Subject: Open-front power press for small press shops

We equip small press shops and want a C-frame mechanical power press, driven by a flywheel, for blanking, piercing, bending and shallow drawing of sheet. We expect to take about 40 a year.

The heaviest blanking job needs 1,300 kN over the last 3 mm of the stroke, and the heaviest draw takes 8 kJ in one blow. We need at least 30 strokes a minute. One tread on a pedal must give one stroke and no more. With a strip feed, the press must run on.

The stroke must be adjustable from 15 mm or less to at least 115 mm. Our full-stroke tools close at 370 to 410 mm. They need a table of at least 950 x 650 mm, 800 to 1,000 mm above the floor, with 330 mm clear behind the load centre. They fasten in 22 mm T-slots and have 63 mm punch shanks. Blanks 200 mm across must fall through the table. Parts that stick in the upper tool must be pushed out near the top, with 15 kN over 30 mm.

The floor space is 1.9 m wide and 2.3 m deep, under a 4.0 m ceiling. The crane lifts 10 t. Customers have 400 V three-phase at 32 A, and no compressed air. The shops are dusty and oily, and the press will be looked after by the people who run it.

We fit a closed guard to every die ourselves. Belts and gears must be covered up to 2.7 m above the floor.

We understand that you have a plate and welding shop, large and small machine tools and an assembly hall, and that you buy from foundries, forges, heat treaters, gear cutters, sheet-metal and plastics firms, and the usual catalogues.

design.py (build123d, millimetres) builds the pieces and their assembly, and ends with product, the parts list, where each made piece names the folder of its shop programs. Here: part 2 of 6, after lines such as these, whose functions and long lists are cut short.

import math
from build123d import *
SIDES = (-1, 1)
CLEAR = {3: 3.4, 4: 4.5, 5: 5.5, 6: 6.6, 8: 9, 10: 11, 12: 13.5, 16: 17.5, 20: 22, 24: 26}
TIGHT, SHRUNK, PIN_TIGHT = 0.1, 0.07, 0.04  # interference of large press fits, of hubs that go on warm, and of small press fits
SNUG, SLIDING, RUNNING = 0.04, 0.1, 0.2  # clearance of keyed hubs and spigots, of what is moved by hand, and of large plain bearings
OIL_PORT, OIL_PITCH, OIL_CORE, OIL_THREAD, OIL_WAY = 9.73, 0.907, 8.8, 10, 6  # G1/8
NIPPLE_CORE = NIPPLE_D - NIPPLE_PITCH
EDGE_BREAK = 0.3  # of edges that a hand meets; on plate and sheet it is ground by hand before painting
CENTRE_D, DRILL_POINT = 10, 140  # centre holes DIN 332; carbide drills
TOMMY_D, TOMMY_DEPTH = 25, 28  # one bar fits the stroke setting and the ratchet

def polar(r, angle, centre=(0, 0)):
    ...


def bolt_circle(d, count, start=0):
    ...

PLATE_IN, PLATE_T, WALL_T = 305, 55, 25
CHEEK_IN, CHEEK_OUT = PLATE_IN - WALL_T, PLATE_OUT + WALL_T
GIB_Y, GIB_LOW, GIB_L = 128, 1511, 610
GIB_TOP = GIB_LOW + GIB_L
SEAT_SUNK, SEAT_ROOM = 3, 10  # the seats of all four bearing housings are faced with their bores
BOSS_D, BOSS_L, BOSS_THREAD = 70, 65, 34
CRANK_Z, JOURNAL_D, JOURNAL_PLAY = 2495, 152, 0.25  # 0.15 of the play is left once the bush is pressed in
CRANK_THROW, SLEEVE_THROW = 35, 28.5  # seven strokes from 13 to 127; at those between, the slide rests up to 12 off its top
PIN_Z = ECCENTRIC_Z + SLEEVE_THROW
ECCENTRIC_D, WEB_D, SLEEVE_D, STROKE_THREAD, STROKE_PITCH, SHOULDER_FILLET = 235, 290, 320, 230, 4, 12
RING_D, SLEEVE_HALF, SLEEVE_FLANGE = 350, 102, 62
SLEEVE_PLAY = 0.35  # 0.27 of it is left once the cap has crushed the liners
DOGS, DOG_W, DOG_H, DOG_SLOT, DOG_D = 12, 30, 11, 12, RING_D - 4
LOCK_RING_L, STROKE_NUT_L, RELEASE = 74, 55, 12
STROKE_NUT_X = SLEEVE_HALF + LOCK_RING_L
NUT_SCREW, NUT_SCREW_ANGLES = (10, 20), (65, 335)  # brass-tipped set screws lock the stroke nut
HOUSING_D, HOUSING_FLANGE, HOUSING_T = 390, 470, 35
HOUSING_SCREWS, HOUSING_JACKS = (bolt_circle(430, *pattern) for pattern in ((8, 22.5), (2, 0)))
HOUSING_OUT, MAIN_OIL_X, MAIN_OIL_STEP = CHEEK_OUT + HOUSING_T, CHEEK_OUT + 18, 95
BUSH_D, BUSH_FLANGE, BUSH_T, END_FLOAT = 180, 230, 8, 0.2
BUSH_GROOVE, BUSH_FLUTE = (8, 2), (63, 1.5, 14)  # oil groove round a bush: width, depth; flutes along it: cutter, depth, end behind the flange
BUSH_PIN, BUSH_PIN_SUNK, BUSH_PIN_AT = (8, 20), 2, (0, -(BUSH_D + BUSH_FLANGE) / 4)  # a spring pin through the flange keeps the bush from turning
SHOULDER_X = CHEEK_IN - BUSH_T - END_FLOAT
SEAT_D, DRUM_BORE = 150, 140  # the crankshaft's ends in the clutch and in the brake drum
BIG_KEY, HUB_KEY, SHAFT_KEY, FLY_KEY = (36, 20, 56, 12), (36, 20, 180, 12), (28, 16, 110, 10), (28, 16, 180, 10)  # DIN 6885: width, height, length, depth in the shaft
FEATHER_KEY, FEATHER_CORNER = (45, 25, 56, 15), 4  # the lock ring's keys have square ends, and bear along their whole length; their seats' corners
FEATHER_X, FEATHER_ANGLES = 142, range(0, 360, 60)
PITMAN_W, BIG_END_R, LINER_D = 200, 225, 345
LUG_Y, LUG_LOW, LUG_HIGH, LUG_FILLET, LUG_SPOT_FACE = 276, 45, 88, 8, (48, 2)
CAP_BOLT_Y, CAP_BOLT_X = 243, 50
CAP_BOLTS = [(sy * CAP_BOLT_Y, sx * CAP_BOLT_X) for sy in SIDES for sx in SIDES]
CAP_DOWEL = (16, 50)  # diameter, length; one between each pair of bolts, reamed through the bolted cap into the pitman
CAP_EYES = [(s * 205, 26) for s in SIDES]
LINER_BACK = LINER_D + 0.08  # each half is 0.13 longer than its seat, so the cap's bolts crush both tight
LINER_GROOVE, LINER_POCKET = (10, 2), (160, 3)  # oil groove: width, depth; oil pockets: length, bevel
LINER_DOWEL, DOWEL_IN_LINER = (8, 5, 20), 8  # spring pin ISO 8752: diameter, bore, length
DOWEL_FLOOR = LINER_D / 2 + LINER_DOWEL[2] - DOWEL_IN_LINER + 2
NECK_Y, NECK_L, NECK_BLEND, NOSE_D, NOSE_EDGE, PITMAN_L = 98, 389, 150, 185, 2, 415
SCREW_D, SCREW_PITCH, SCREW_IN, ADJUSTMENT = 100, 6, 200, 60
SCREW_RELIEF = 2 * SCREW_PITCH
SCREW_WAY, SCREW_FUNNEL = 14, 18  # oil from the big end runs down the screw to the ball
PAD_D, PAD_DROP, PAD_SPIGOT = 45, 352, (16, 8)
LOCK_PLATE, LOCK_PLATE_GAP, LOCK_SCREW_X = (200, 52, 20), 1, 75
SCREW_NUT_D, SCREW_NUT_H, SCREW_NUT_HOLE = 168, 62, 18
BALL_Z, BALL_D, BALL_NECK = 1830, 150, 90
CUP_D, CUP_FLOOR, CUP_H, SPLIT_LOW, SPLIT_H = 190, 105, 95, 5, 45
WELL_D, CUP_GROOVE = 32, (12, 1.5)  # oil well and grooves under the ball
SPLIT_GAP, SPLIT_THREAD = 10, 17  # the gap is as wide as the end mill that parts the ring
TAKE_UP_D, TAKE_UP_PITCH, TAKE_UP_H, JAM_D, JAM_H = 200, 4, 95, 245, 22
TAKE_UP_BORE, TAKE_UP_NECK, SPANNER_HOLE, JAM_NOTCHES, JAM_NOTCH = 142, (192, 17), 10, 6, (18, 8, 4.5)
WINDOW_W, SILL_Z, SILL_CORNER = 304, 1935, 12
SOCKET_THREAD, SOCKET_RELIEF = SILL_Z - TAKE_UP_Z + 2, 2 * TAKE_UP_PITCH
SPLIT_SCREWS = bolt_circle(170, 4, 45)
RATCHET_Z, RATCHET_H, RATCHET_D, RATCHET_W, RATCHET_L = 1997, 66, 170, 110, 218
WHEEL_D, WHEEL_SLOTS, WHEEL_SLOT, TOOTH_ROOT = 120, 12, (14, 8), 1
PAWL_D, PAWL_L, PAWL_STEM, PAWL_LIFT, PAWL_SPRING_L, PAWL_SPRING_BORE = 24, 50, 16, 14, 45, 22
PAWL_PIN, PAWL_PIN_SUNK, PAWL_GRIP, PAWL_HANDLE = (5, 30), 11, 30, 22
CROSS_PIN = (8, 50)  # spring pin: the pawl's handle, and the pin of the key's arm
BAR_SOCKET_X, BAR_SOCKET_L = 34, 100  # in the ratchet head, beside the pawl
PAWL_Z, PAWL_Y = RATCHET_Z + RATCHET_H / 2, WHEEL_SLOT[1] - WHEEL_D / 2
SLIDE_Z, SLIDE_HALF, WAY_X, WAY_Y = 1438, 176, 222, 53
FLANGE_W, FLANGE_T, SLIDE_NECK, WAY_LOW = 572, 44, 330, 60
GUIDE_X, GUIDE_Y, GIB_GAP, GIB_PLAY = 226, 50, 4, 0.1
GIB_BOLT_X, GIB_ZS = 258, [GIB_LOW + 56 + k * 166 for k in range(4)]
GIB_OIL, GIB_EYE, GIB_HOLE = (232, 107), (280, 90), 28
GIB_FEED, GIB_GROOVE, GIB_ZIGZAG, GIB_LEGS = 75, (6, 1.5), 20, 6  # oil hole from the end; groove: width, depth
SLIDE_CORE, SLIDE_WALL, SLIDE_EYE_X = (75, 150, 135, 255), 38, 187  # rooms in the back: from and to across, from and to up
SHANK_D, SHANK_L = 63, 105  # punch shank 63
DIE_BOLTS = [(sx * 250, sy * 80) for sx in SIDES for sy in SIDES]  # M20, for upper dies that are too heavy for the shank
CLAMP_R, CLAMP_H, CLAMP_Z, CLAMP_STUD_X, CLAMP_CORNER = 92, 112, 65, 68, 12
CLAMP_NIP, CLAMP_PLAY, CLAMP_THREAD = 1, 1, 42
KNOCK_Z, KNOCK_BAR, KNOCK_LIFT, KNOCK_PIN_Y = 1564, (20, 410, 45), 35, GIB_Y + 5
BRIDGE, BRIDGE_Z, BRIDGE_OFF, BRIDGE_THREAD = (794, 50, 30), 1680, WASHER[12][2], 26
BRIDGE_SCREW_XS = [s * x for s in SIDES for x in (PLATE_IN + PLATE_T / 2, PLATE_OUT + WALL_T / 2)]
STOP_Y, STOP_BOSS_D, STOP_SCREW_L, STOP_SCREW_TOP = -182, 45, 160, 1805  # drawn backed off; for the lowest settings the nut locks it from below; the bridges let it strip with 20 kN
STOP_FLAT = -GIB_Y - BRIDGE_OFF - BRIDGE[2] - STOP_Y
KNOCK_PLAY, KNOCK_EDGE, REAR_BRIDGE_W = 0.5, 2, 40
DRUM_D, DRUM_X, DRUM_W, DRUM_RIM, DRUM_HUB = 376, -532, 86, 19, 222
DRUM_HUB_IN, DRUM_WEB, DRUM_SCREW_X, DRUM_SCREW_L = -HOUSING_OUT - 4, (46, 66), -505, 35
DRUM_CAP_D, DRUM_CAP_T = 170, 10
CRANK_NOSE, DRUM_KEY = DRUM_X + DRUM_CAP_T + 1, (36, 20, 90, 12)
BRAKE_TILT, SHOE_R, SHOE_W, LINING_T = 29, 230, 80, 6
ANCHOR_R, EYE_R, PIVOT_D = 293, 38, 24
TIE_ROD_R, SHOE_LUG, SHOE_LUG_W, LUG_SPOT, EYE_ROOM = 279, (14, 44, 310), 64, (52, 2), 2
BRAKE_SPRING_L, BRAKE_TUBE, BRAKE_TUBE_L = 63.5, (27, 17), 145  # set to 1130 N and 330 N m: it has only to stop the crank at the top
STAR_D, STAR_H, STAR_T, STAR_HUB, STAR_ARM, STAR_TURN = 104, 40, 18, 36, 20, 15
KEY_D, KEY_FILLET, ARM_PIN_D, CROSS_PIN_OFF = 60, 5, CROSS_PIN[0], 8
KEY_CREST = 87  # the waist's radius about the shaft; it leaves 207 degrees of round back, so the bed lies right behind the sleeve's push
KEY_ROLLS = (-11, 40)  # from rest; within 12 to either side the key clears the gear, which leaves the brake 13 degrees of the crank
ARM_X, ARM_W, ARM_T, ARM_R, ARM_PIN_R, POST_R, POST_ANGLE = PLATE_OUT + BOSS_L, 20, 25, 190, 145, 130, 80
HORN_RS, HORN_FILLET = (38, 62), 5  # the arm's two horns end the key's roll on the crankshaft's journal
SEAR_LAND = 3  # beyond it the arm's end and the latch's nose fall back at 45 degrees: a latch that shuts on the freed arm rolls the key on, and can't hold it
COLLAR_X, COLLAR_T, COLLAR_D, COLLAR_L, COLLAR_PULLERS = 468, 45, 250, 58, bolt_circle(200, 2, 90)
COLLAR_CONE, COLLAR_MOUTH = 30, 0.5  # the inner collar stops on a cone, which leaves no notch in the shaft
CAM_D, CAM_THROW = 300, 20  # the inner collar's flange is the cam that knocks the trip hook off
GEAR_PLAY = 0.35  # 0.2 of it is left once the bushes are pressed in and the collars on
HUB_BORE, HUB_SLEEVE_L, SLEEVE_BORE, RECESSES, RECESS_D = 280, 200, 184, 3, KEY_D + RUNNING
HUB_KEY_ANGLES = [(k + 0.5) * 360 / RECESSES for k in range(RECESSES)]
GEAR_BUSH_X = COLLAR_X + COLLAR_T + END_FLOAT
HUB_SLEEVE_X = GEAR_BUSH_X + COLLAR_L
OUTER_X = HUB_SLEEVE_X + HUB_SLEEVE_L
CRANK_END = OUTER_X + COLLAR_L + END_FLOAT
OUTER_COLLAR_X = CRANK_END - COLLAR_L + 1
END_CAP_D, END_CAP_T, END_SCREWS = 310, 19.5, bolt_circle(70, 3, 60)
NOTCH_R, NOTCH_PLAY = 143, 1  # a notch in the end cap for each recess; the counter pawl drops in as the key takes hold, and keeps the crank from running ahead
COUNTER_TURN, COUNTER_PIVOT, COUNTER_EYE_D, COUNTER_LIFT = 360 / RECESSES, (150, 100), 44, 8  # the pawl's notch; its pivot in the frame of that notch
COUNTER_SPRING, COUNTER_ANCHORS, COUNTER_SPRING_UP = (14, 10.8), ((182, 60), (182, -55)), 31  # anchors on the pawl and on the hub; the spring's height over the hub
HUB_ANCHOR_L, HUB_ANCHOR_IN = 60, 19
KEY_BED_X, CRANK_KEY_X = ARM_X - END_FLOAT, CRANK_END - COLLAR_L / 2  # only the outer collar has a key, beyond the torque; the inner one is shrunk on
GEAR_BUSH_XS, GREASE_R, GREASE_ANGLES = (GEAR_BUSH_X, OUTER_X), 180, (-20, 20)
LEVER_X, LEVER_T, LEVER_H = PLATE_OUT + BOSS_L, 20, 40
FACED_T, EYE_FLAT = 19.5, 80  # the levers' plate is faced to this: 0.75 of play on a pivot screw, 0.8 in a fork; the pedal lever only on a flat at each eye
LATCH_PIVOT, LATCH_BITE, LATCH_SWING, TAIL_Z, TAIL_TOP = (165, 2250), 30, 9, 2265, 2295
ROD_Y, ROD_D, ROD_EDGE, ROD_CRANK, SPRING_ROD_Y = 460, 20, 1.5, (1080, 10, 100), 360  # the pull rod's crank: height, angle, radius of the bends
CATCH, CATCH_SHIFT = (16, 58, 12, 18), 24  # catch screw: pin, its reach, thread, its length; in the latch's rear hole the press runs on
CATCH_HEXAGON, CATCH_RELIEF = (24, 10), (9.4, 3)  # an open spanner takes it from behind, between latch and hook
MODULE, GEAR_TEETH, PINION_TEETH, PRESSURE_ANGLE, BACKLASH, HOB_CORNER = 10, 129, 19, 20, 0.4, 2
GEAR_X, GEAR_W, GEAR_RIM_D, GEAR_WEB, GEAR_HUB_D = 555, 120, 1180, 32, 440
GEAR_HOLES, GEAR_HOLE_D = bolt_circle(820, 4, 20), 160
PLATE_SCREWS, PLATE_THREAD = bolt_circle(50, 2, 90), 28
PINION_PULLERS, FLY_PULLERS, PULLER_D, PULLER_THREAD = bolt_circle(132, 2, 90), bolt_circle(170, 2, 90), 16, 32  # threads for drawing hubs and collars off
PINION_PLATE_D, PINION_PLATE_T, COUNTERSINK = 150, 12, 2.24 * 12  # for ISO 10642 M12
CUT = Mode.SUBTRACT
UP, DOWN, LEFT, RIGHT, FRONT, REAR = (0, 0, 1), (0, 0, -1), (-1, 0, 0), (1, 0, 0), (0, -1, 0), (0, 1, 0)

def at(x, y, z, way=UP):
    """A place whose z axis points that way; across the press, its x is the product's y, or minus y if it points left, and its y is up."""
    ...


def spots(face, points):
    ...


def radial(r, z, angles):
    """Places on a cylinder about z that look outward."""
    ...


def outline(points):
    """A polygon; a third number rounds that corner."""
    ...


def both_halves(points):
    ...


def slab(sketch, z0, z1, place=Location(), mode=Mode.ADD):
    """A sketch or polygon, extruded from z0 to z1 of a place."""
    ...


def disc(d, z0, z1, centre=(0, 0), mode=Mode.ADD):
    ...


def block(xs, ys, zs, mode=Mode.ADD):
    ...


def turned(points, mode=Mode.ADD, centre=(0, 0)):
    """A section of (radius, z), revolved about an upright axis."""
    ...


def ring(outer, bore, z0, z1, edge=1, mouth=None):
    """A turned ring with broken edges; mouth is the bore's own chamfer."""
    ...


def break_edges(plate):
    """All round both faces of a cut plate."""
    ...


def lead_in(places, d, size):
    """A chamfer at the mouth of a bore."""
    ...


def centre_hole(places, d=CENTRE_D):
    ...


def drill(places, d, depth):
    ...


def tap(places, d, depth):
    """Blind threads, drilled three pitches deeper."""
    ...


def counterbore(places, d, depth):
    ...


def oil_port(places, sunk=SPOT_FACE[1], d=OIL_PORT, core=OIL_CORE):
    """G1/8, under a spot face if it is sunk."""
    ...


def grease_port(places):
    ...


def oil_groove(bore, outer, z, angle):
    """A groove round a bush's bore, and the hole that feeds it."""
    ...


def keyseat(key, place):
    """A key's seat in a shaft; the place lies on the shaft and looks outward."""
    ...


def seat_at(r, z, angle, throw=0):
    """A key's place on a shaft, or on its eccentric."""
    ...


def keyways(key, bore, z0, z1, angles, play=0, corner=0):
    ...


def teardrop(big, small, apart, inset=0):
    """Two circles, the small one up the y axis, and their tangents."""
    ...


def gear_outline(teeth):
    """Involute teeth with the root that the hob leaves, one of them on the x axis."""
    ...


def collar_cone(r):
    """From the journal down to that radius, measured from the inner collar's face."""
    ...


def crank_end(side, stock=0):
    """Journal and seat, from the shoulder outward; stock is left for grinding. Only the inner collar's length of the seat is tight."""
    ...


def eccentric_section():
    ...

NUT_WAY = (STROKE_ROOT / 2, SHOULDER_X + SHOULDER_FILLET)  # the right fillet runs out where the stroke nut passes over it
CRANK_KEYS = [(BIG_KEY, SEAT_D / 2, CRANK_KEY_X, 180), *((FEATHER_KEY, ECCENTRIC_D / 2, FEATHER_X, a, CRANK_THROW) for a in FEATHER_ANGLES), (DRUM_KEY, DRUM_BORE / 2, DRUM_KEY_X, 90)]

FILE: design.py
def make_crankshaft():
    with BuildPart() as shaft:
        for s, tip in zip(SIDES, (CRANK_NOSE, CRANK_END)):
            turned([(0, s * STROKE_NUT_X), *crank_end(s), (0, tip)])
            centre_hole([at(0, 0, tip, (0, 0, s))], 2 * CENTRE_D)
        turned([(NUT_WAY[0], 0), NUT_WAY, (WEB_D, NUT_WAY[1]), (WEB_D, 0)], CUT, (0, CRANK_THROW))
        turned([(0, -SHOULDER_X), *eccentric_section(), (0, SHOULDER_X)], centre=(0, CRANK_THROW))  # its right end is threaded M230x4
        turned([(0, KEY_BED_X), (KEY_D / 2, KEY_BED_X, KEY_FILLET), (KEY_D / 2, CRANK_END), (0, CRANK_END)], CUT, (SEAT_D / 2, 0))  # bed of the rolling key
        for key, *seat in CRANK_KEYS:
            keyseat(key, seat_at(*seat))
        tap(spots(Pos(0, 0, CRANK_END), END_SCREWS), 16, 34)
        tap(spots(at(0, 0, CRANK_NOSE, DOWN), PLATE_SCREWS), 12, PLATE_THREAD)
    return shaft.part


def housing_section():
    spigot, flange, bore, low = (HOUSING_D - SNUG) / 2, HOUSING_FLANGE / 2, BUSH_D / 2, CHEEK_IN - CHEEK_OUT
    return [(bore, low + 2), (bore + 2, low), (spigot - 3, low), (spigot, low + 3), (spigot, -SEAT_SUNK), (flange, -SEAT_SUNK), (flange, HOUSING_T, 4), (bore, HOUSING_T)]


def make_main_housing():
    port = radial(HOUSING_FLANGE / 2, MAIN_OIL_X - CHEEK_OUT, [90])
    with BuildPart() as housing:
        turned(housing_section())
        counterbore(spots(Pos(0, 0, HOUSING_T), HOUSING_SCREWS), 16, HOUSING_T + SEAT_SUNK)
        drill(spots(Pos(0, 0, HOUSING_T), HOUSING_JACKS), 16, HOUSING_T + SEAT_SUNK)  # for jacking screws and eye bolts
        oil_port(port)
        drill(port, OIL_CORE, MAIN_OIL_STEP)  # a stepped oil way
        with Locations(*radial(HOUSING_FLANGE / 2 - MAIN_OIL_STEP, MAIN_OIL_X - CHEEK_OUT, [90])):
            Cone(0, OIL_CORE / 2, OIL_CORE / 2 / math.tan(math.radians(DRILL_POINT / 2)), align=(Align.CENTER, Align.CENTER, Align.MAX), mode=CUT)
        drill(port, OIL_WAY, HOUSING_FLANGE / 2)
        drill([at(*BUSH_PIN_AT, CHEEK_IN - CHEEK_OUT, DOWN)], BUSH_PIN[0], BUSH_PIN[1] + BUSH_PIN_SUNK - BUSH_T + 2)
    return housing.part


def make_main_bush():
    bore, seat, flange, long, oil = JOURNAL_D / 2, (BUSH_D + TIGHT) / 2, BUSH_FLANGE / 2, HOUSING_OUT - CHEEK_IN, MAIN_OIL_X - CHEEK_IN
    cutter, deep, end = BUSH_FLUTE
    with BuildPart() as bush:
        turned([(bore, SHOULDER_FILLET - BUSH_T), (bore + SHOULDER_FILLET, -BUSH_T), (flange, -BUSH_T), (flange, 0), (seat, 0), (seat, long - 3), (seat - 1, long), (bore + 1, long), (bore, long - 1)])
        oil_groove(JOURNAL_D, BUSH_D, oil, 90)
        for s in SIDES:  # at both sides, clear of the load; they lead the oil inward, and are shut at both ends
            disc(cutter, end, oil, (s * (bore + deep - cutter / 2), 0), CUT)
        disc(BUSH_PIN[0], -BUSH_T, 0, BUSH_PIN_AT, CUT)
    return bush.part


def sleeve_section(stock=0):
    pin, flange, low = (SLEEVE_D - SLEEVE_PLAY) / 2 + stock, RING_D / 2, -SLEEVE_HALF - SLEEVE_FLANGE
    return [(flange - 2, low), (flange, low + 2), (flange, -SLEEVE_HALF), (pin, -SLEEVE_HALF, 1), (pin, SLEEVE_HALF - 0.5 - stock), (pin - 0.5 - stock, SLEEVE_HALF)]


def make_eccentric_sleeve():
    low, top, throw = -SLEEVE_HALF - SLEEVE_FLANGE, SLEEVE_HALF + DOG_H, (0, SLEEVE_THROW)
    with BuildPart() as sleeve:
        with BuildSketch(Plane.XY.offset(SLEEVE_HALF)):  # dogs
            with PolarLocations(ECCENTRIC_D / 2, DOGS):
                Rectangle(RING_D - ECCENTRIC_D, DOG_W - SLIDING)
            Circle(DOG_D / 2, mode=Mode.INTERSECT)
            with Locations(throw):
                Circle(sleeve_section()[-1][0], mode=Mode.INTERSECT)
        extrude(amount=DOG_H)
        turned([(0, low), *sleeve_section(), (0, SLEEVE_HALF)], centre=throw)
        disc(ECCENTRIC_D, low, top, mode=CUT)
        lead_in([at(0, 0, low, DOWN)], ECCENTRIC_D, 2)
        drill([Pos(throw) * p for p in radial(RING_D / 2, low + SLEEVE_FLANGE / 2, range(35, 360, 90))], TOMMY_D, TOMMY_DEPTH)
    return sleeve.part


def make_lock_ring():
    with BuildPart() as lock:
        ring(RING_D, ECCENTRIC_D, 0, LOCK_RING_L)
        with PolarLocations((RING_D + ECCENTRIC_D) / 4, DOGS):
            Box(RING_D - ECCENTRIC_D, DOG_W, 2 * DOG_SLOT, mode=CUT)
        keyways(FEATHER_KEY, ECCENTRIC_D, 0, LOCK_RING_L, FEATHER_ANGLES, SLIDING)
    return lock.part


NUT_SCREW_SUNK = (RING_D - STROKE_THREAD) / 2 - NUT_SCREW[1] - 2


def make_stroke_nut():
    screws = radial(RING_D / 2, STROKE_NUT_L / 2, NUT_SCREW_ANGLES)
    with BuildPart() as nut:
        ring(RING_D, STROKE_THREAD, 0, STROKE_NUT_L, 2, 1)
        drill(radial(RING_D / 2, STROKE_NUT_L / 2, range(20, 360, 90)), TOMMY_D, TOMMY_DEPTH)
        drill(screws, CLEAR[NUT_SCREW[0]], NUT_SCREW_SUNK)
        drill(screws, NUT_SCREW[0], RING_D / 2)
    return nut.part


# ---- Pitman and ball joint

def pitman_side():
    """The pitman seen along the shaft, whole round the big end."""
    with BuildSketch(mode=Mode.PRIVATE) as side:
        Circle(BIG_END_R)
        Rectangle(2 * NECK_Y, NECK_L, align=(Align.CENTER, Align.MAX))
        fillet(side.vertices().filter_by_position(Axis.Y, -BIG_END_R, -NECK_Y), NECK_BLEND)
        with Locations((0, -LUG_LOW)):
            Rectangle(2 * LUG_Y, LUG_LOW + LUG_HIGH, align=(Align.CENTER, Align.MIN))
        fillet([v for v in side.vertices() if abs(v.X) < LUG_Y - 1 and v.Y > -LUG_LOW - 1], LUG_FILLET)
    return side.sketch


def big_end_half(side):
    slab(pitman_side(), -PITMAN_W / 2, PITMAN_W / 2)
    split(bisect_by=Plane.XZ, keep=Keep.BOTTOM if side > 0 else Keep.TOP)
    disc(LINER_D, -PITMAN_W / 2, PITMAN_W / 2, mode=CUT)
    drill([at(0, 0, 0, (0, -side, 0))], LINER_DOWEL[0], DOWEL_FLOOR)
    drill([at(s * CAP_BOLT_Y, 0, 0, (0, -side, 0)) for s in SIDES], CAP_DOWEL[0], LUG_HIGH if side > 0 else CAP_DOWEL[1] / 2)


def make_pitman():
    nose, depth = [at(0, -PITMAN_L, 0, FRONT)], SCREW_IN + SCREW_RELIEF
    with BuildPart() as pitman:
        big_end_half(-1)
        with Locations(at(0, -(NECK_L + PITMAN_L) / 2, 0, FRONT)):
            Cylinder(NOSE_D / 2, PITMAN_L - NECK_L)
        chamfer(pitman.edges().sort_by(Axis.Y)[0], NOSE_EDGE)
        drill(nose, SCREW_D, depth)  # M100x6
        drill([at(0, SCREW_IN - PITMAN_L, 0, FRONT)], SCREW_D + 1, SCREW_RELIEF)
        lead_in(nose, SCREW_D, 1)
        drill(nose, OIL_WAY, PITMAN_L)  # from the liner's hollow dowel to the screw
        drill([at(u, 0, w, REAR) for u, w in CAP_BOLTS], 24, LUG_LOW)
        drill([at(-NECK_Y, -PAD_DROP, 0, LEFT)], PAD_D, NECK_Y)
        tap([at(-NECK_Y, -PAD_DROP, s * LOCK_SCREW_X, LEFT) for s in SIDES], 12, 28)
    return pitman.part


def make_pitman_cap():
    port = [at(0, BIG_END_R, 0, REAR)]
    with BuildPart() as cap:
        big_end_half(1)
        drill([at(u, LUG_HIGH, w, REAR) for u, w in CAP_BOLTS], CLEAR[24], LUG_HIGH)
        drill([at(u, LUG_HIGH, w, REAR) for u, w in CAP_BOLTS], *LUG_SPOT_FACE)
        oil_port(port)
        drill(port, OIL_WAY, BIG_END_R)
        tap(spots(at(0, 0, -PITMAN_W / 2, DOWN) * Rot(0, 0, 180), CAP_EYES), 10, 20)  # for eye bolts
    return cap.part


def make_pitman_liner():
    half, (wide, deep), (long, bevel) = SLEEVE_HALF - END_FLOAT, LINER_GROOVE, LINER_POCKET
    crown = [at(0, LINER_BACK / 2, 0, REAR)]
    with BuildPart() as liner:
        ring(LINER_BACK, SLEEVE_D, -half, half)
        disc(SLEEVE_D + 2 * deep, -wide / 2, wide / 2, mode=CUT)  # oil groove
        split(bisect_by=Plane.XZ, keep=Keep.BOTTOM)
        with BuildSketch(Plane.XZ):  # pockets at the joints spread the oil along the sleeve
            with GridLocations(SLEEVE_D - 2, 0, 2, 1):
                SlotCenterToCenter(long, 2 * bevel + 2, rotation=90)
        extrude(amount=-bevel - 0.5, taper=45, mode=CUT)
        drill(crown, LINER_DOWEL[1], LINER_D / 2)
        drill(crown, LINER_DOWEL[0] + 0.2, DOWEL_IN_LINER)  # for a hollow dowel, which the oil passes
    return liner.part


SCREW_TOP = PIN_Z - PITMAN_L + SCREW_IN - BALL_Z
WHEEL_LOW, WHEEL_TOP = RATCHET_Z - BALL_Z, RATCHET_Z - BALL_Z + RATCHET_H + 12
CIRCLIP = (116, 138, 4)  # DIN 471 120 x 4: groove, outside, thickness
CLIP_GROOVE = (WHEEL_LOW + RATCHET_H + END_FLOAT, WHEEL_LOW + RATCHET_H + END_FLOAT + CIRCLIP[2] + 0.15)
WHEEL_COLLAR, NECK_FILLET, SLOT_FOOT = (136, 10), 8, WHEEL_LOW + 10
SCREW_ROOT = SCREW_D - 8


def ratchet_slot():
    wide, deep = WHEEL_SLOT
    with BuildPart(mode=Mode.PRIVATE) as slot:
        with BuildSketch():
            SlotOverall(2 * (WHEEL_TOP - SLOT_FOOT), wide, rotation=90)
        extrude(amount=-deep)
        fillet(slot.edges().group_by(Axis.Z)[0], TOOTH_ROOT)
    return slot.part


def make_ball_screw(stock=0):
    """stock: what is left on the ball for grinding."""
    neck, wheel, collar, thread, root = BALL_NECK / 2, WHEEL_D / 2 - 0.1, WHEEL_COLLAR[0] / 2, SCREW_D / 2, SCREW_ROOT / 2
    under, start = WHEEL_LOW - WHEEL_COLLAR[1], WHEEL_TOP + SCREW_RELIEF
    with BuildPart() as screw:
        Sphere(BALL_D / 2 - 0.04 + stock)
        turned([(0, 0), (neck, 0), (neck, under, NECK_FILLET), (collar, under), (collar, WHEEL_LOW - 1), (collar - 1, WHEEL_LOW), (wheel, WHEEL_LOW, TOOTH_ROOT), (wheel, WHEEL_TOP - 1), (wheel - 1, WHEEL_TOP),
                (root, WHEEL_TOP), (root, start), (thread, start), (thread, SCREW_TOP - 4), (root, SCREW_TOP), (0, SCREW_TOP)])
        fillet(screw.edges().filter_by(GeomType.CIRCLE).filter_by(lambda e: abs(e.radius - neck) < 0.01).sort_by(Axis.Z)[0], NECK_FILLET)
        turned([(r, z) for r, zs in ((CIRCLIP[0] / 2, CLIP_GROOVE), (collar, CLIP_GROOVE[::-1])) for z in zs], CUT)
        with Locations(*radial(WHEEL_D / 2, WHEEL_TOP, range(0, 360, 360 // WHEEL_SLOTS))):
            add(ratchet_slot(), mode=CUT)
        centre_hole([Pos(0, 0, SCREW_TOP)], SCREW_FUNNEL)
        disc(SCREW_WAY, -BALL_D, SCREW_TOP, mode=CUT)
    return screw.part


def make_screw_nut():
    with BuildPart() as nut:
        ring(SCREW_NUT_D, SCREW_D, 0, SCREW_NUT_H, 2, 1)
        drill(radial(SCREW_NUT_D / 2, SCREW_NUT_H / 2, range(42, 360, 60)), SCREW_NUT_HOLE, 22)
    return nut.part


def make_lock_pad():
    pad, spigot, back = PAD_D / 2 - 0.1, (PAD_SPIGOT[0] + PIN_TIGHT) / 2, NECK_Y + LOCK_PLATE_GAP
    end = back + PAD_SPIGOT[1]
    with BuildPart() as plug:
        turned([(0, SCREW_D / 2 - 8), (pad, SCREW_D / 2 - 8), (pad, back - 1), (pad - 1, back), (spigot, back), (spigot, end - 1), (spigot - 0.5, end), (0, end)])
        with Locations(at(0, 0, 0, REAR)):
            Cylinder(SCREW_D / 2, PAD_D, mode=CUT)
    return plug.part


def make_lock_plate():
    long, wide, thick = LOCK_PLATE
    with BuildPart() as plate:
        block((-long / 2, long / 2), (-wide / 2, wide / 2), (0, thick))
        counterbore([Pos(s * LOCK_SCREW_X, 0, thick) for s in SIDES], 12, thick)
        disc(PAD_SPIGOT[0], 0, PAD_SPIGOT[1] + 2, mode=CUT)
    return plate.part


def ratchet_plan():
    with BuildSketch(mode=Mode.PRIVATE) as plan:
        Circle(RATCHET_D / 2)
        Rectangle(RATCHET_W, RATCHET_L, align=(Align.CENTER, Align.MAX))
        fillet(plan.vertices().filter_by_position(Axis.Y, -RATCHET_L, -1), 12)
    return plan.sketch


# The pawl's bores, drilled from the back through the ring: diameter, and the y of the floor
PAWL_BORES = ((PAWL_D, PAWL_Y - PAWL_L - PAWL_LIFT), (PAWL_SPRING_BORE, PAWL_Y - PAWL_L - PAWL_SPRING_L))
PIN_SLOT = (PAWL_PIN[0] + 1, PAWL_PIN_SUNK + 4)


def make_ratchet_head():
    back, front = [at(0, RATCHET_D / 2, RATCHET_H / 2, REAR)], at(0, -RATCHET_L, RATCHET_H / 2, FRONT)
    with BuildPart() as head:
        slab(ratchet_plan(), 0, RATCHET_H)
        disc(WHEEL_D, 0, RATCHET_H, mode=CUT)
        lead_in([at(0, 0, 0, DOWN), Pos(0, 0, RATCHET_H)], WHEEL_D, TOOTH_ROOT)
        for d, floor in PAWL_BORES:
            drill(back, d, RATCHET_D / 2 - floor)
        drill([front], PAWL_STEM, RATCHET_L)
        drill([front * Pos(BAR_SOCKET_X, 0)], TOMMY_D, BAR_SOCKET_L)
        with Locations(front):  # the pawl's pin lies here, and keeps it turned one way or the other
            Box(RATCHET_W, PIN_SLOT[0], 2 * PIN_SLOT[1], mode=CUT)
    return head.part


PAWL_END, TOOTH_HALF, TOOTH_L = RATCHET_L + PAWL_Y + PAWL_GRIP, WHEEL_SLOT[0] / 2 - 0.2, WHEEL_SLOT[1] + TOOTH_ROOT


def pawl_blank(stock=0):
    body, stem = (PAWL_D - RUNNING) / 2 + stock, PAWL_STEM / 2 - 0.15
    with BuildPart(mode=Mode.PRIVATE) as blank:
        turned([(0, 0), (body, 0), (body, PAWL_L), (stem, PAWL_L, 0.8), (stem, PAWL_END - 1), (stem - 1, PAWL_END), (0, PAWL_END)])
    return blank.part


def make_pawl():
    """Pulled out by its stem and turned over, it drives the other way."""
    with BuildPart() as pawl:
        add(pawl_blank())
        slab([(-PAWL_D, 0), (TOOTH_ROOT - TOOTH_HALF, 0), (-TOOTH_HALF, TOOTH_ROOT), (-TOOTH_HALF, TOOTH_L, TOOTH_ROOT), (-PAWL_D, TOOTH_L)], -PAWL_D, PAWL_D, at(0, 0, 0, FRONT), CUT)  # the flank that drives
        slab([(TOOTH_HALF - TOOTH_L, 0), (PAWL_D, 0), (PAWL_D, TOOTH_L), (TOOTH_HALF, TOOTH_L)], -PAWL_D, PAWL_D, at(0, 0, 0, FRONT), CUT)  # the ramp that slips
        drill(radial(PAWL_STEM / 2, PAWL_END - PAWL_GRIP - PAWL_PIN_SUNK, [0]), PAWL_PIN[0], PAWL_STEM)
        drill(radial(PAWL_STEM / 2, PAWL_END - PAWL_GRIP + PAWL_HANDLE, [90]), CROSS_PIN[0], PAWL_STEM)
    return pawl.part


def make_ball_seat(stock=0):
    """stock: what is left in the cup and under the foot for grinding."""
    (cutter, deep), rim, top = CUP_GROOVE, CUP_D / 2 - 0.2, CUP_H - CUP_FLOOR
    with BuildPart() as seat:
        turned([(0, -CUP_FLOOR - stock), (rim - 1 - stock, -CUP_FLOOR - stock), (rim, 1 - CUP_FLOOR), (rim, top - 1), (rim - 1, top), (0, top)])
        Sphere(BALL_D / 2 - stock, rotation=(0, 0, 20), mode=CUT)
        disc(WELL_D, -CUP_FLOOR - stock, 0, mode=CUT)
        with Locations(Plane.XZ, Plane.YZ):  # oil grooves from the rim to the well
            Torus(BALL_D / 2 + deep - cutter / 2, cutter / 2, mode=CUT)
    return seat.part


def make_split_ring():
    with BuildPart() as half:
        disc(CUP_D - 0.2, SPLIT_LOW, SPLIT_LOW + SPLIT_H)
        chamfer(half.edges().filter_by(GeomType.CIRCLE), 1)
        Sphere(BALL_D / 2, mode=CUT)
        tap(spots(Pos(0, 0, SPLIT_LOW + SPLIT_H), SPLIT_SCREWS), 8, SPLIT_THREAD)
        split(bisect_by=Plane.YZ.offset(SPLIT_GAP / 2))
    return half.part


def make_take_up_nut():
    bore, thread, neck, step = TAKE_UP_BORE / 2, TAKE_UP_D / 2, TAKE_UP_NECK[0] / 2, TAKE_UP_H - TAKE_UP_NECK[1]
    with BuildPart() as nut:
        turned([(bore, 1), (bore + 1, 0), (thread - 3, 0), (thread, 3), (thread, step - 3), (thread - 3, step), (neck, step), (neck, TAKE_UP_H - 1), (neck - 1, TAKE_UP_H), (bore + 1, TAKE_UP_H), (bore, TAKE_UP_H - 1)])
        counterbore(spots(Pos(0, 0, TAKE_UP_H), SPLIT_SCREWS), 8, TAKE_UP_H)
        drill(radial(neck, step + TAKE_UP_NECK[1] / 2, range(0, 360, 90)), SPANNER_HOLE, 12)  # for a pin spanner
    return nut.part


def make_jam_nut():
    wide, deep, corner = JAM_NOTCH
    with BuildPart() as nut:
        ring(JAM_D, TAKE_UP_D, 0, JAM_H)
        with BuildSketch():  # for a hook spanner
            with PolarLocations(JAM_D / 2, JAM_NOTCHES, 180 / JAM_NOTCHES):
                RectangleRounded(2 * deep, wide, corner)
        extrude(amount=JAM_H, mode=CUT)
    return nut.part


# ---- Slide, gibs and knockout

def clamp_outline(play=0, low=0):
    with BuildSketch(mode=Mode.PRIVATE) as sketch:
        with Locations((0, CLAMP_Z)):
            Circle(CLAMP_R - play)
        with Locations((0, low)):
            Rectangle(3 * CLAMP_R, CLAMP_H - play - low, align=(Align.CENTER, Align.MIN), mode=Mode.INTERSECT)
        fillet(sketch.vertices().group_by(Axis.Y)[-1], CLAMP_CORNER - play)
    return sketch.sketch


WAY_TIP = WAY_Y + WAY_X - SLIDE_HALF  # where the 45 degree ways run out
SLIDE_H, SLIDE_SILL, SLIDE_KNOCK, SOCKET_FLOOR = (z - SLIDE_Z for z in (GIB_TOP, SILL_Z, KNOCK_Z, BALL_Z - CUP_FLOOR))
KNOCK_SLOT = (KNOCK_BAR[0] + KNOCK_PLAY, KNOCK_BAR[2] + KNOCK_LIFT)


def slide_casting(stock=0):
    """The slide before it is bored; stock lies on the foot, the front, the ways and the sill."""
    front, way = -GIB_Y - stock, stock * math.sqrt(2)
    with BuildPart(mode=Mode.PRIVATE) as casting:
        slab(both_halves([(FLANGE_W / 2, -stock), (FLANGE_W / 2, FLANGE_T, 3), (SLIDE_NECK / 2, FLANGE_T, 6), (SLIDE_NECK / 2, WAY_LOW, 6), (SLIDE_HALF, WAY_LOW), (SLIDE_HALF, SLIDE_H)]), front, GIB_Y, at(0, 0, 0, REAR))
        slab(both_halves([(SLIDE_HALF, -WAY_TIP - way), (WAY_X + stock, stock - WAY_Y - way), (WAY_X + stock, WAY_Y + way - stock), (SLIDE_HALF, WAY_TIP + way)]), WAY_LOW, SLIDE_H)
        slab(both_halves([(WINDOW_W / 2, SLIDE_SILL + stock, SILL_CORNER), (WINDOW_W / 2, SLIDE_H)]), front, GIB_Y, at(0, 0, 0, REAR), CUT)
        near, far, low, high = SLIDE_CORE
        for s in SIDES:  # cored from the back
            slab([(s * u, v, 20) for u, v in ((near, low), (far, low), (far, high), (near, high))], SLIDE_WALL - GIB_Y, GIB_Y, at(0, 0, 0, REAR), CUT)
        fillet(casting.edges().filter_by_position(Axis.Y, SLIDE_WALL - GIB_Y - 0.1, SLIDE_WALL - GIB_Y + 0.1), 12)
    return casting.part


def make_slide():
    with BuildPart() as slide:
        add(slide_casting())
        chamfer(slide.edges().group_by(Axis.Z)[0], EDGE_BREAK)
        disc(CUP_D, SOCKET_FLOOR, SLIDE_SILL, mode=CUT)
        disc(TAKE_UP_D, SLIDE_SILL - SOCKET_THREAD, SLIDE_SILL, mode=CUT)  # M200x4
        drill([Pos(0, 0, SLIDE_SILL - SOCKET_THREAD)], TAKE_UP_D + 1, SOCKET_RELIEF)
        lead_in([Pos(0, 0, SLIDE_SILL)], TAKE_UP_D, 1)
        lead_in([Pos(0, 0, SLIDE_SILL - SOCKET_THREAD - SOCKET_RELIEF)], CUP_D, 2)
        disc(SHANK_D, 0, SHANK_L, mode=CUT)
        lead_in([at(0, 0, 0, DOWN)], SHANK_D, 2)
        drill(spots(Pos(0, 0, FLANGE_T), DIE_BOLTS), 20, FLANGE_T)
        disc(KNOCK_BAR[0], 0, SLIDE_KNOCK + KNOCK_EDGE, mode=CUT)  # for the knockout pin
        with BuildSketch(Plane.XZ):
            with Locations((0, SLIDE_KNOCK)):
                RectangleRounded(*KNOCK_SLOT, KNOCK_EDGE, align=(Align.CENTER, Align.MIN))
        extrude(amount=GIB_Y, both=True, mode=CUT)
        slab(clamp_outline(), 0, GIB_Y, at(0, 0, 0, FRONT), CUT)
        tap([at(s * CLAMP_STUD_X, 0, CLAMP_Z, FRONT) for s in SIDES], 20, CLAMP_THREAD)
        tap([Pos(s * SLIDE_EYE_X, 0, SLIDE_H) for s in SIDES], 20, CLAMP_THREAD)  # for eye bolts
    return slide.part


def make_shank_clamp():
    with BuildPart() as clamp:
        slab(clamp_outline(CLAMP_PLAY), 0, GIB_Y)
        drill([at(0, 0, -CLAMP_NIP, FRONT)], SHANK_D, CLAMP_H)  # less than half a bore, so that it bears on the shank
        drill([Pos(s * CLAMP_STUD_X, CLAMP_Z, GIB_Y) for s in SIDES], CLEAR[20], GIB_Y)
        drill([Pos(0, CLAMP_Z, GIB_Y)], 20, CLAMP_THREAD)
        drill([at(0, CLAMP_Z, 0, DOWN)], CLEAR[20], GIB_Y - CLAMP_THREAD)
    return clamp.part


GIB_FACE, GIB_WAY, GIB_BACK = SLIDE_HALF + 2 - GIB_BOLT_X, WAY_X + WAY_Y + GIB_PLAY - GIB_BOLT_X, PLATE_IN - GIB_GAP - GIB_BOLT_X
GIB_SECTION = [(GIB_FACE, GIB_Y), (GIB_FACE, GIB_WAY - GIB_FACE), (GIB_WAY - GUIDE_Y, GUIDE_Y), (GIB_BACK, GUIDE_Y), (GIB_BACK, GIB_Y)]
GIB_PORT = (GIB_OIL[0] - GIB_BOLT_X, GIB_OIL[1])
GIB_PORT_SUNK = (sum(GIB_PORT) - GIB_WAY) / math.sqrt(2)
# The way's own plane: x runs along the gib through both oil holes, z points at the slide
GIB_PLANE = Plane((*polar(GIB_PORT_SUNK, 225, GIB_PORT), 0), x_dir=UP, z_dir=(-1, -1, 0))
GIB_FEEDS = [(s * (GIB_L / 2 - GIB_FEED), 0) for s in SIDES]
GIB_TRACK = [GIB_FEEDS[0], *((GIB_FEEDS[0][0] * (1 - (2 * k + 1) / GIB_LEGS), GIB_ZIGZAG * (-1) ** k) for k in range(GIB_LEGS)), GIB_FEEDS[1]]


def gib_groove():
    with BuildSketch(mode=Mode.PRIVATE) as groove:
        for start, end in zip(GIB_TRACK, GIB_TRACK[1:]):
            SlotCenterPoint((Vector(start) + Vector(end)) / 2, end, GIB_GROOVE[0])
    return groove.sketch


def make_gib():
    wide, deep = GIB_GROOVE
    with BuildPart() as gib:
        slab(GIB_SECTION, -GIB_L / 2, GIB_L / 2)
        chamfer(gib.edges().filter_by(Axis.Z).group_by(Axis.Y)[-1], EDGE_BREAK)
        drill([at(0, GIB_Y, z - GIB_LOW - GIB_L / 2, REAR) for z in GIB_ZS], GIB_HOLE, GIB_Y)
        for s in SIDES:  # an oil port and an eye bolt's thread at each end, so that one gib fits all four corners
            port = [at(*GIB_PORT, s * GIB_L / 2, (0, 0, s))]
            drill(port, OIL_PORT, OIL_THREAD)
            drill(port, OIL_CORE, GIB_FEED + 4)
            tap([at(GIB_EYE[0] - GIB_BOLT_X, GIB_EYE[1], s * GIB_L / 2, (0, 0, s))], 12, 22)
        drill(spots(GIB_PLANE.location, GIB_FEEDS), wide - 1, GIB_PORT_SUNK)
        slab(gib_groove(), -deep, 0, GIB_PLANE.location, CUT)  # oil groove
    return gib.part


def make_knockout_bar():
    thick, long, high = KNOCK_BAR
    with BuildPart() as bar:
        block((-thick / 2, thick / 2), (-long / 2, long / 2), (0, high))
        fillet(bar.edges().filter_by(Axis.Y), KNOCK_EDGE)
        drill([at(thick / 2, s * KNOCK_PIN_Y, high / 2, RIGHT) for s in SIDES], 8, thick)
    return bar.part


def make_knockout_bridge():
    long, wide, thick = BRIDGE
    with BuildPart() as bridge:
        block((-long / 2, long / 2), (-wide / 2, wide / 2), (0, thick))
        break_edges(bridge)
        counterbore([Pos(x, 0, thick) for x in BRIDGE_SCREW_XS], 12, thick)
    return bridge.part


def make_rear_bridge():
    with BuildPart() as bridge:
        block((-PLATE_IN, PLATE_IN), (-REAR_BRIDGE_W / 2, REAR_BRIDGE_W / 2), (0, BRIDGE[1]))
        disc(16, 0, BRIDGE[1], mode=CUT)  # the stop screw over the knockout bar's rear end
    return bridge.part

def make_stop_boss():
    half = BRIDGE[1] / 2
    with BuildPart() as boss:
        disc(STOP_BOSS_D, -half, half)
        chamfer(boss.edges().filter_by(GeomType.CIRCLE), 1)
        disc(16, -half, half, mode=CUT)
        block((-STOP_BOSS_D, STOP_BOSS_D), (STOP_FLAT, STOP_BOSS_D), (-half, half), CUT)
    return boss.part


# ---- Brake

DRUM_HUB_L, DRUM_RECESS = DRUM_HUB_IN - DRUM_X, DRUM_CAP_D + 1


def drum_side(side, stock=0, draft=0):
    """Hub, web and rim, from the bore outward; side 1 looks at the frame."""
    rim, inner, hub, bore = DRUM_D / 2 + stock, DRUM_D / 2 - DRUM_RIM - stock, DRUM_HUB / 2 + stock, DRUM_BORE / 2 - stock
    end, web, face = (z + side * stock for z in ((DRUM_HUB_L, DRUM_WEB[1], DRUM_W) if side > 0 else (0, DRUM_WEB[0], 0)))
    lean = math.tan(math.radians(draft))
    return [(bore, end), (hub, end), (hub + abs(end - web) * lean, web, 6), (inner - abs(face - web) * lean, web, 6), (inner, face), (rim, face)]


def make_brake_drum():
    screws = radial(DRUM_D / 2, DRUM_SCREW_X - DRUM_X, (90, 180))
    with BuildPart() as drum:
        turned([*drum_side(-1), *reversed(drum_side(1))])
        chamfer(drum.edges().group_by(Axis.Z)[0], EDGE_BREAK)
        disc(DRUM_RECESS, 0, DRUM_CAP_T, mode=CUT)
        lead_in([Pos(0, 0, DRUM_HUB_L)], DRUM_BORE, 2)
        keyways(DRUM_KEY, DRUM_BORE, 0, DRUM_HUB_L, [90])
        drill(screws, CLEAR[16], 2 * DRUM_RIM)  # the tap and the hexagon key pass the rim
        drill(screws, 16, DRUM_D / 2)
    return drum.part


def end_plate(d, thick, edge):
    """It holds a hub on its shaft, with two countersunk screws."""
    with BuildPart() as plate:
        disc(d, 0, thick)
        chamfer(plate.edges().sort_by(Axis.Z)[-1], edge)
        with Locations(*spots(Pos(0, 0, thick), PLATE_SCREWS)):
            CounterSinkHole(CLEAR[12] / 2, COUNTERSINK / 2, counter_sink_angle=90)
    return plate.part


def make_drum_cap():
    return end_plate(DRUM_CAP_D, DRUM_CAP_T, 1)


def shoe_casting(stock=0):
    """A shoe before its eye is halved; stock lies on the sides and in the bore."""
    half, (lug_in, lug_out, lug_end) = SHOE_W / 2 + stock, SHOE_LUG
    with BuildPart(mode=Mode.PRIVATE) as casting:
        with BuildSketch():
            add(teardrop(SHOE_R, EYE_R, ANCHOR_R))
            add(outline([(-SHOE_R, -lug_end), (lug_in, -lug_end), (lug_in, 0), (EYE_ROOM, 0), (EYE_ROOM, 2 * ANCHOR_R), (-SHOE_R - 1, 2 * ANCHOR_R)]), mode=CUT)
            with Locations((0, ANCHOR_R)):
                Circle(EYE_R)
        extrude(amount=half, both=True)
        with BuildSketch() as lug:
            Circle(SHOE_R - 1)
            Rectangle(2 * lug_out, lug_end, align=(Align.CENTER, Align.MAX))
            fillet(lug.vertices().filter_by_position(Axis.Y, -SHOE_R, -1), 10)
            add(outline([(lug_in, 0), (lug_in, -lug_end), (2 * lug_out, -lug_end), (2 * lug_out, 0)]), mode=Mode.INTERSECT)
        extrude(amount=SHOE_LUG_W / 2, both=True)
        fillet(casting.edges().filter_by(Axis.X).group_by(Axis.Y)[0], 20)
        disc(DRUM_D + 2 * (LINING_T - stock), -half, half, mode=CUT)
    return casting.part


def make_brake_shoe():
    half, seat = SHOE_W / 2, [at(SHOE_LUG[1], -TIE_ROD_R, 0, RIGHT)]
    with BuildPart() as shoe:
        add(shoe_casting())
        disc(2 * (EYE_R + EYE_ROOM), 0, half, (0, ANCHOR_R), CUT)  # the other shoe's eye lies here
        disc(PIVOT_D, -half, half, (0, ANCHOR_R), CUT)
        drill(seat, CLEAR[16], SHOE_LUG[1])
        drill(seat, *LUG_SPOT)
    return shoe.part


def make_brake_lining():
    with BuildPart() as lining:
        disc(DRUM_D + 2 * LINING_T, -SHOE_W / 2, SHOE_W / 2)
        disc(DRUM_D, -SHOE_W / 2, SHOE_W / 2, mode=CUT)
        slab([(0, 0), polar(DRUM_D, -78), (DRUM_D, 0), polar(DRUM_D, 78)], -SHOE_W / 2, SHOE_W / 2, mode=Mode.INTERSECT)
    return lining.part


def make_brake_tube():
    return make_tube(*BRAKE_TUBE, BRAKE_TUBE_L)


def star_plan():
    with BuildSketch(mode=Mode.PRIVATE) as grip:
        Circle(STAR_D / 2 - STAR_ARM)
        with PolarLocations(0, 3, STAR_TURN):
            SlotOverall(STAR_D, STAR_ARM)
        fillet([v for v in grip.vertices() if math.hypot(v.X, v.Y) < STAR_D / 2 - STAR_ARM + 1], 6.5)
    return grip.sketch


def make_star_nut():
    with BuildPart() as star:
        slab(star_plan(), STAR_H - STAR_T, STAR_H)
        disc(STAR_HUB, 0, STAR_H)
        disc(16, 0, STAR_H, mode=CUT)
    return star.part


# ---- Clutch and pedal

KEY_L = CRANK_END - END_FLOAT - ARM_X
KEY_WAIST = (HUB_SLEEVE_X - ARM_X - 1, OUTER_X - ARM_X + 1)


def make_rolling_key(stock=0):
    start, end = KEY_WAIST[0] - KEY_FILLET, KEY_WAIST[1] + KEY_FILLET
    with BuildPart() as key:
        disc(KEY_D - RUNNING + 2 * stock, 0, KEY_L)
        chamfer(key.edges().sort_by(Axis.Z)[0], KEY_FILLET + stock)  # it clears the round end of the bed
        chamfer(key.edges().sort_by(Axis.Z)[-1], 1 + stock)
        turned([(SEAT_D, start), (KEY_CREST, start, KEY_FILLET), (KEY_CREST, end, KEY_FILLET), (SEAT_D, end)], CUT, (-SEAT_D / 2, 0))  # the sleeve runs over the waist
        block((-KEY_D, KEY_D), (-ARM_T / 2, ARM_T / 2), (0, ARM_W), CUT)
        drill([at(CROSS_PIN_OFF, KEY_D, ARM_W / 2, REAR)], ARM_PIN_D, 2 * KEY_D)
    return key.part


ARM_ENDS = (2 * KEY_FILLET - KEY_D / 2, ARM_R - SEAT_D / 2)


def make_key_arm():
    (inner, outer), (heel, tip), half = HORN_RS, ARM_ENDS, ARM_T / 2
    with BuildPart() as arm:
        with BuildSketch() as plan:
            Circle(outer)
            Circle(inner, mode=CUT)
            with Locations(*(polar(SEAT_D / 2, 180 - roll) for roll in KEY_ROLLS)):
                Circle((JOURNAL_D - JOURNAL_PLAY) / 2, mode=CUT)
            add(outline([(heel, -half), (tip - ARM_T + SEAR_LAND, -half), (tip, half - SEAR_LAND), (tip, half, 2), (heel, half)]))
            fillet([v for v in plan.vertices() if 0 < v.X < outer and abs(v.Y) < ARM_T / 2 + 1], HORN_FILLET)
        extrude(amount=ARM_W)
        drill([at(CROSS_PIN_OFF, inner, ARM_W / 2, REAR)], ARM_PIN_D, inner + outer)  # a punch reaches the pin through the lower horn
        disc(ARM_PIN_D, 0, ARM_W, (ARM_PIN_R - SEAT_D / 2, 0), CUT)
    return arm.part


def key_collar(long, bush, mouth):
    """A journal for the gear, whose bush begins so far along it."""
    ring(COLLAR_D - GEAR_PLAY, SEAT_D, 0, long, 2, mouth)
    disc(KEY_D, 0, long, (SEAT_D / 2, 0), CUT)
    tap(spots(Pos(0, 0, long), COLLAR_PULLERS), PULLER_D, PULLER_THREAD)
    drill(radial(COLLAR_D / 2, bush + COLLAR_L / 2, [0]), OIL_WAY, (COLLAR_D - SEAT_D) / 2)  # grease from the bush's groove to the rolling key


def make_inner_collar():
    with BuildPart() as collar:
        disc(CAM_D, 0, COLLAR_T, (-CAM_THROW, 0))
        chamfer(collar.edges().filter_by(GeomType.CIRCLE), 2)
        disc(SEAT_D + 10, 0, COLLAR_T, mode=CUT)
        key_collar(COLLAR_T + COLLAR_L - 1, GEAR_BUSH_X - COLLAR_X, COLLAR_MOUTH)
        cone = collar_cone(SEAT_D / 2 - 1)
        turned([(0, 0), *cone, (0, cone[-1][1])], CUT)
        drill([at(*polar(POST_R, POST_ANGLE), 0, DOWN)], ARM_PIN_D, 22)
    return collar.part


def make_outer_collar():
    with BuildPart() as collar:
        key_collar(COLLAR_L - 1, OUTER_X - OUTER_COLLAR_X, 2)
        keyways(BIG_KEY, SEAT_D, 0, COLLAR_L, [180])
    return collar.part


def make_hub_sleeve(stock=0):
    with BuildPart() as sleeve:
        ring(HUB_BORE + TIGHT + 2 * stock, SLEEVE_BORE, 0, HUB_SLEEVE_L, 2 + stock, 1)
        drill(spots(Pos(0, 0, HUB_SLEEVE_L), bolt_circle(SEAT_D, RECESSES)), RECESS_D, HUB_SLEEVE_L)
        for place in radial(HUB_BORE / 2, HUB_SLEEVE_L / 2, HUB_KEY_ANGLES):
            keyseat(HUB_KEY, place)
    return sleeve.part


def make_gear_bush():
    with BuildPart() as bush:
        ring(HUB_BORE + TIGHT, COLLAR_D, 0, COLLAR_L)
        oil_groove(COLLAR_D, HUB_BORE, COLLAR_L / 2, 0)
    return bush.part


def make_end_cap():
    with BuildPart() as cap:
        disc(END_CAP_D, 0, END_CAP_T)
        for k in range(RECESSES):
            slab([(NOTCH_R, 0, 1.5), (END_CAP_D, 0), (NOTCH_R, END_CAP_D)], 0, END_CAP_T, Rot(0, 0, k * 360 / RECESSES), CUT)
        drill(spots(Pos(0, 0, END_CAP_T), END_SCREWS + COLLAR_PULLERS), CLEAR[16], END_CAP_T)
    return cap.part


COUNTER_TIP, COUNTER_PIN = ((u - COUNTER_PIVOT[0], v - COUNTER_PIVOT[1]) for u, v in ((NOTCH_R, NOTCH_PLAY), COUNTER_ANCHORS[0]))


def make_counter_pawl():
    """It rides on the gear's hub, and trails over the end cap while the crank stands. On the down stroke it bears the slide's weight, 650 N m."""
    (sole, tip), (lug, waist) = COUNTER_TIP, COUNTER_PIN
    with BuildPart() as pawl:
        slab([(sole, 0), (sole, tip, 2), (sole + LEVER_T, tip, 4), (lug + LEVER_T, waist, LEVER_T), (COUNTER_EYE_D / 2 - 2, 0)], 0, FACED_T)
        disc(COUNTER_EYE_D, 0, FACED_T)
        disc(PIVOT_D, 0, FACED_T, mode=CUT)
        disc(ARM_PIN_D, 0, FACED_T, COUNTER_PIN, CUT)
    return pawl.part


GEAR_HUB = (GEAR_BUSH_X + 3 - GEAR_X, OUTER_X + COLLAR_L - 3 - GEAR_X)
# Grease goes from a nipple on the hub's inner face along the hub, and down a plugged hole to each bush
GEAR_NIPPLES = [at(*polar(GREASE_R, a), GEAR_HUB[0], DOWN) for a in GREASE_ANGLES]
GEAR_PLUGS = [radial(GEAR_HUB_D / 2, x + COLLAR_L / 2 - GEAR_X, [a])[0] for x, a in zip(GEAR_BUSH_XS, GREASE_ANGLES)]
COUNTER_FACE, COUNTER_THREAD = Pos(0, 0, GEAR_HUB[1]) * Rot(0, 0, COUNTER_TURN), 32


def gear_section(rim, stock=0):
    """Hub, web and rim; the recesses stay as cast."""
    hub, inner, bore, web = GEAR_HUB_D / 2, GEAR_RIM_D / 2, HUB_BORE / 2 - stock, (GEAR_W - GEAR_WEB) / 2
    half = lambda end, floor, face, s: [(bore, end + s * stock), (hub - 8 - stock, end + s * stock), (hub, end - s * 8), (hub, floor, 15), (inner, floor, 15), (inner, face + s * stock), (rim + stock, face + s * stock)]
    return [*half(GEAR_HUB[0], web, 0, -1), *reversed(half(GEAR_HUB[1], GEAR_W - web, GEAR_W, 1))]


def make_bull_gear():
    low, high = GEAR_HUB
    with BuildPart() as gear:
        turned(gear_section(GEAR_RIM_D / 2 + MODULE))
        lead_in([at(0, 0, low, DOWN), Pos(0, 0, high)], HUB_BORE, 2)
        keyways(HUB_KEY, HUB_BORE, low, high, HUB_KEY_ANGLES)
        drill(spots(Pos(0, 0, GEAR_W), GEAR_HOLES), GEAR_HOLE_D, GEAR_W)
        for nipple, plug in zip(GEAR_NIPPLES, GEAR_PLUGS):
            grease_port([nipple])
            drill([nipple], NIPPLE_CORE, plug.position.Z - low + NIPPLE_CORE)
            oil_port([plug])
            drill([plug], OIL_CORE, GEAR_HUB_D / 2)
        tap(spots(COUNTER_FACE, [COUNTER_PIVOT]), 20, COUNTER_THREAD)  # for the counter pawl and its spring
        drill(spots(COUNTER_FACE, COUNTER_ANCHORS[1:]), ARM_PIN_D, HUB_ANCHOR_IN)
        with BuildSketch():
            add(gear_outline(GEAR_TEETH))
            Circle(GEAR_RIM_D / 2 + MODULE, mode=CUT)
        extrude(amount=GEAR_W)
    return gear.part


LATCH_CATCH = CRANK_Z + ARM_T / 2 - LATCH_PIVOT[1]
CATCH_PLACES = [(ROD_Y + shift - LATCH_PIVOT[0], TAIL_Z - LATCH_PIVOT[1]) for shift in (0, CATCH_SHIFT)]  # for single strokes, and for running on


def make_latch():
    catch, half, rise, top = LATCH_CATCH, LEVER_H / 2, TAIL_Z - LATCH_PIVOT[1], TAIL_TOP - LATCH_PIVOT[1]
    clear, nose, spring, reach = (y - LATCH_PIVOT[0] for y in (ARM_R + 4, ARM_R - LATCH_BITE, SPRING_ROD_Y, ROD_Y + CATCH_SHIFT))
    saddle = [(spring + u, *rest) for u, *rest in both_halves([(-ROD_D / 2 - 1, rise - half), (-ROD_D / 2 - 1, rise + ROD_D / 2, ROD_D / 2)])]  # for the spring rod's pin
    with BuildPart() as latch:
        slab([(0, rise - half), *saddle, (reach + half, rise - half, half), (reach + half, top, half), (clear + 45, top, 30), (clear + 45, catch + LEVER_H, 25),
              (nose + LEVER_H - SEAR_LAND, catch + LEVER_H, 25), (nose, catch + SEAR_LAND), (nose, catch), (clear, catch, 3), (clear, 110), (-half, 0)], 0, FACED_T)
        disc(BOSS_D, 0, FACED_T)
        disc(PIVOT_D, 0, FACED_T, mode=CUT)
        drill(spots(Pos(0, 0, FACED_T), CATCH_PLACES), CATCH[2], FACED_T)
    return latch.part


def catch_section():
    (d, long, thread, thread_l), (flats, high), (neck, relief) = CATCH, CATCH_HEXAGON, CATCH_RELIEF
    return [(0, -thread_l), (neck / 2, -thread_l), (thread / 2, (thread - neck) / 2 - thread_l), (thread / 2, -relief), (neck / 2, -relief), (neck / 2, 0),
            (0.6 * flats, 0), (0.6 * flats, high), (d / 2, high, 1.6), (d / 2, long - 1), (d / 2 - 1, long), (0, long)]


def make_catch_screw():
    with BuildPart() as screw:
        with BuildSketch(Plane.XY.offset(-CATCH[3])):
            RegularPolygon(CATCH_HEXAGON[0] / 2, 6, major_radius=False)
        extrude(amount=CATCH[3] + CATCH[1])
        turned(catch_section(), Mode.INTERSECT)
    return screw.part
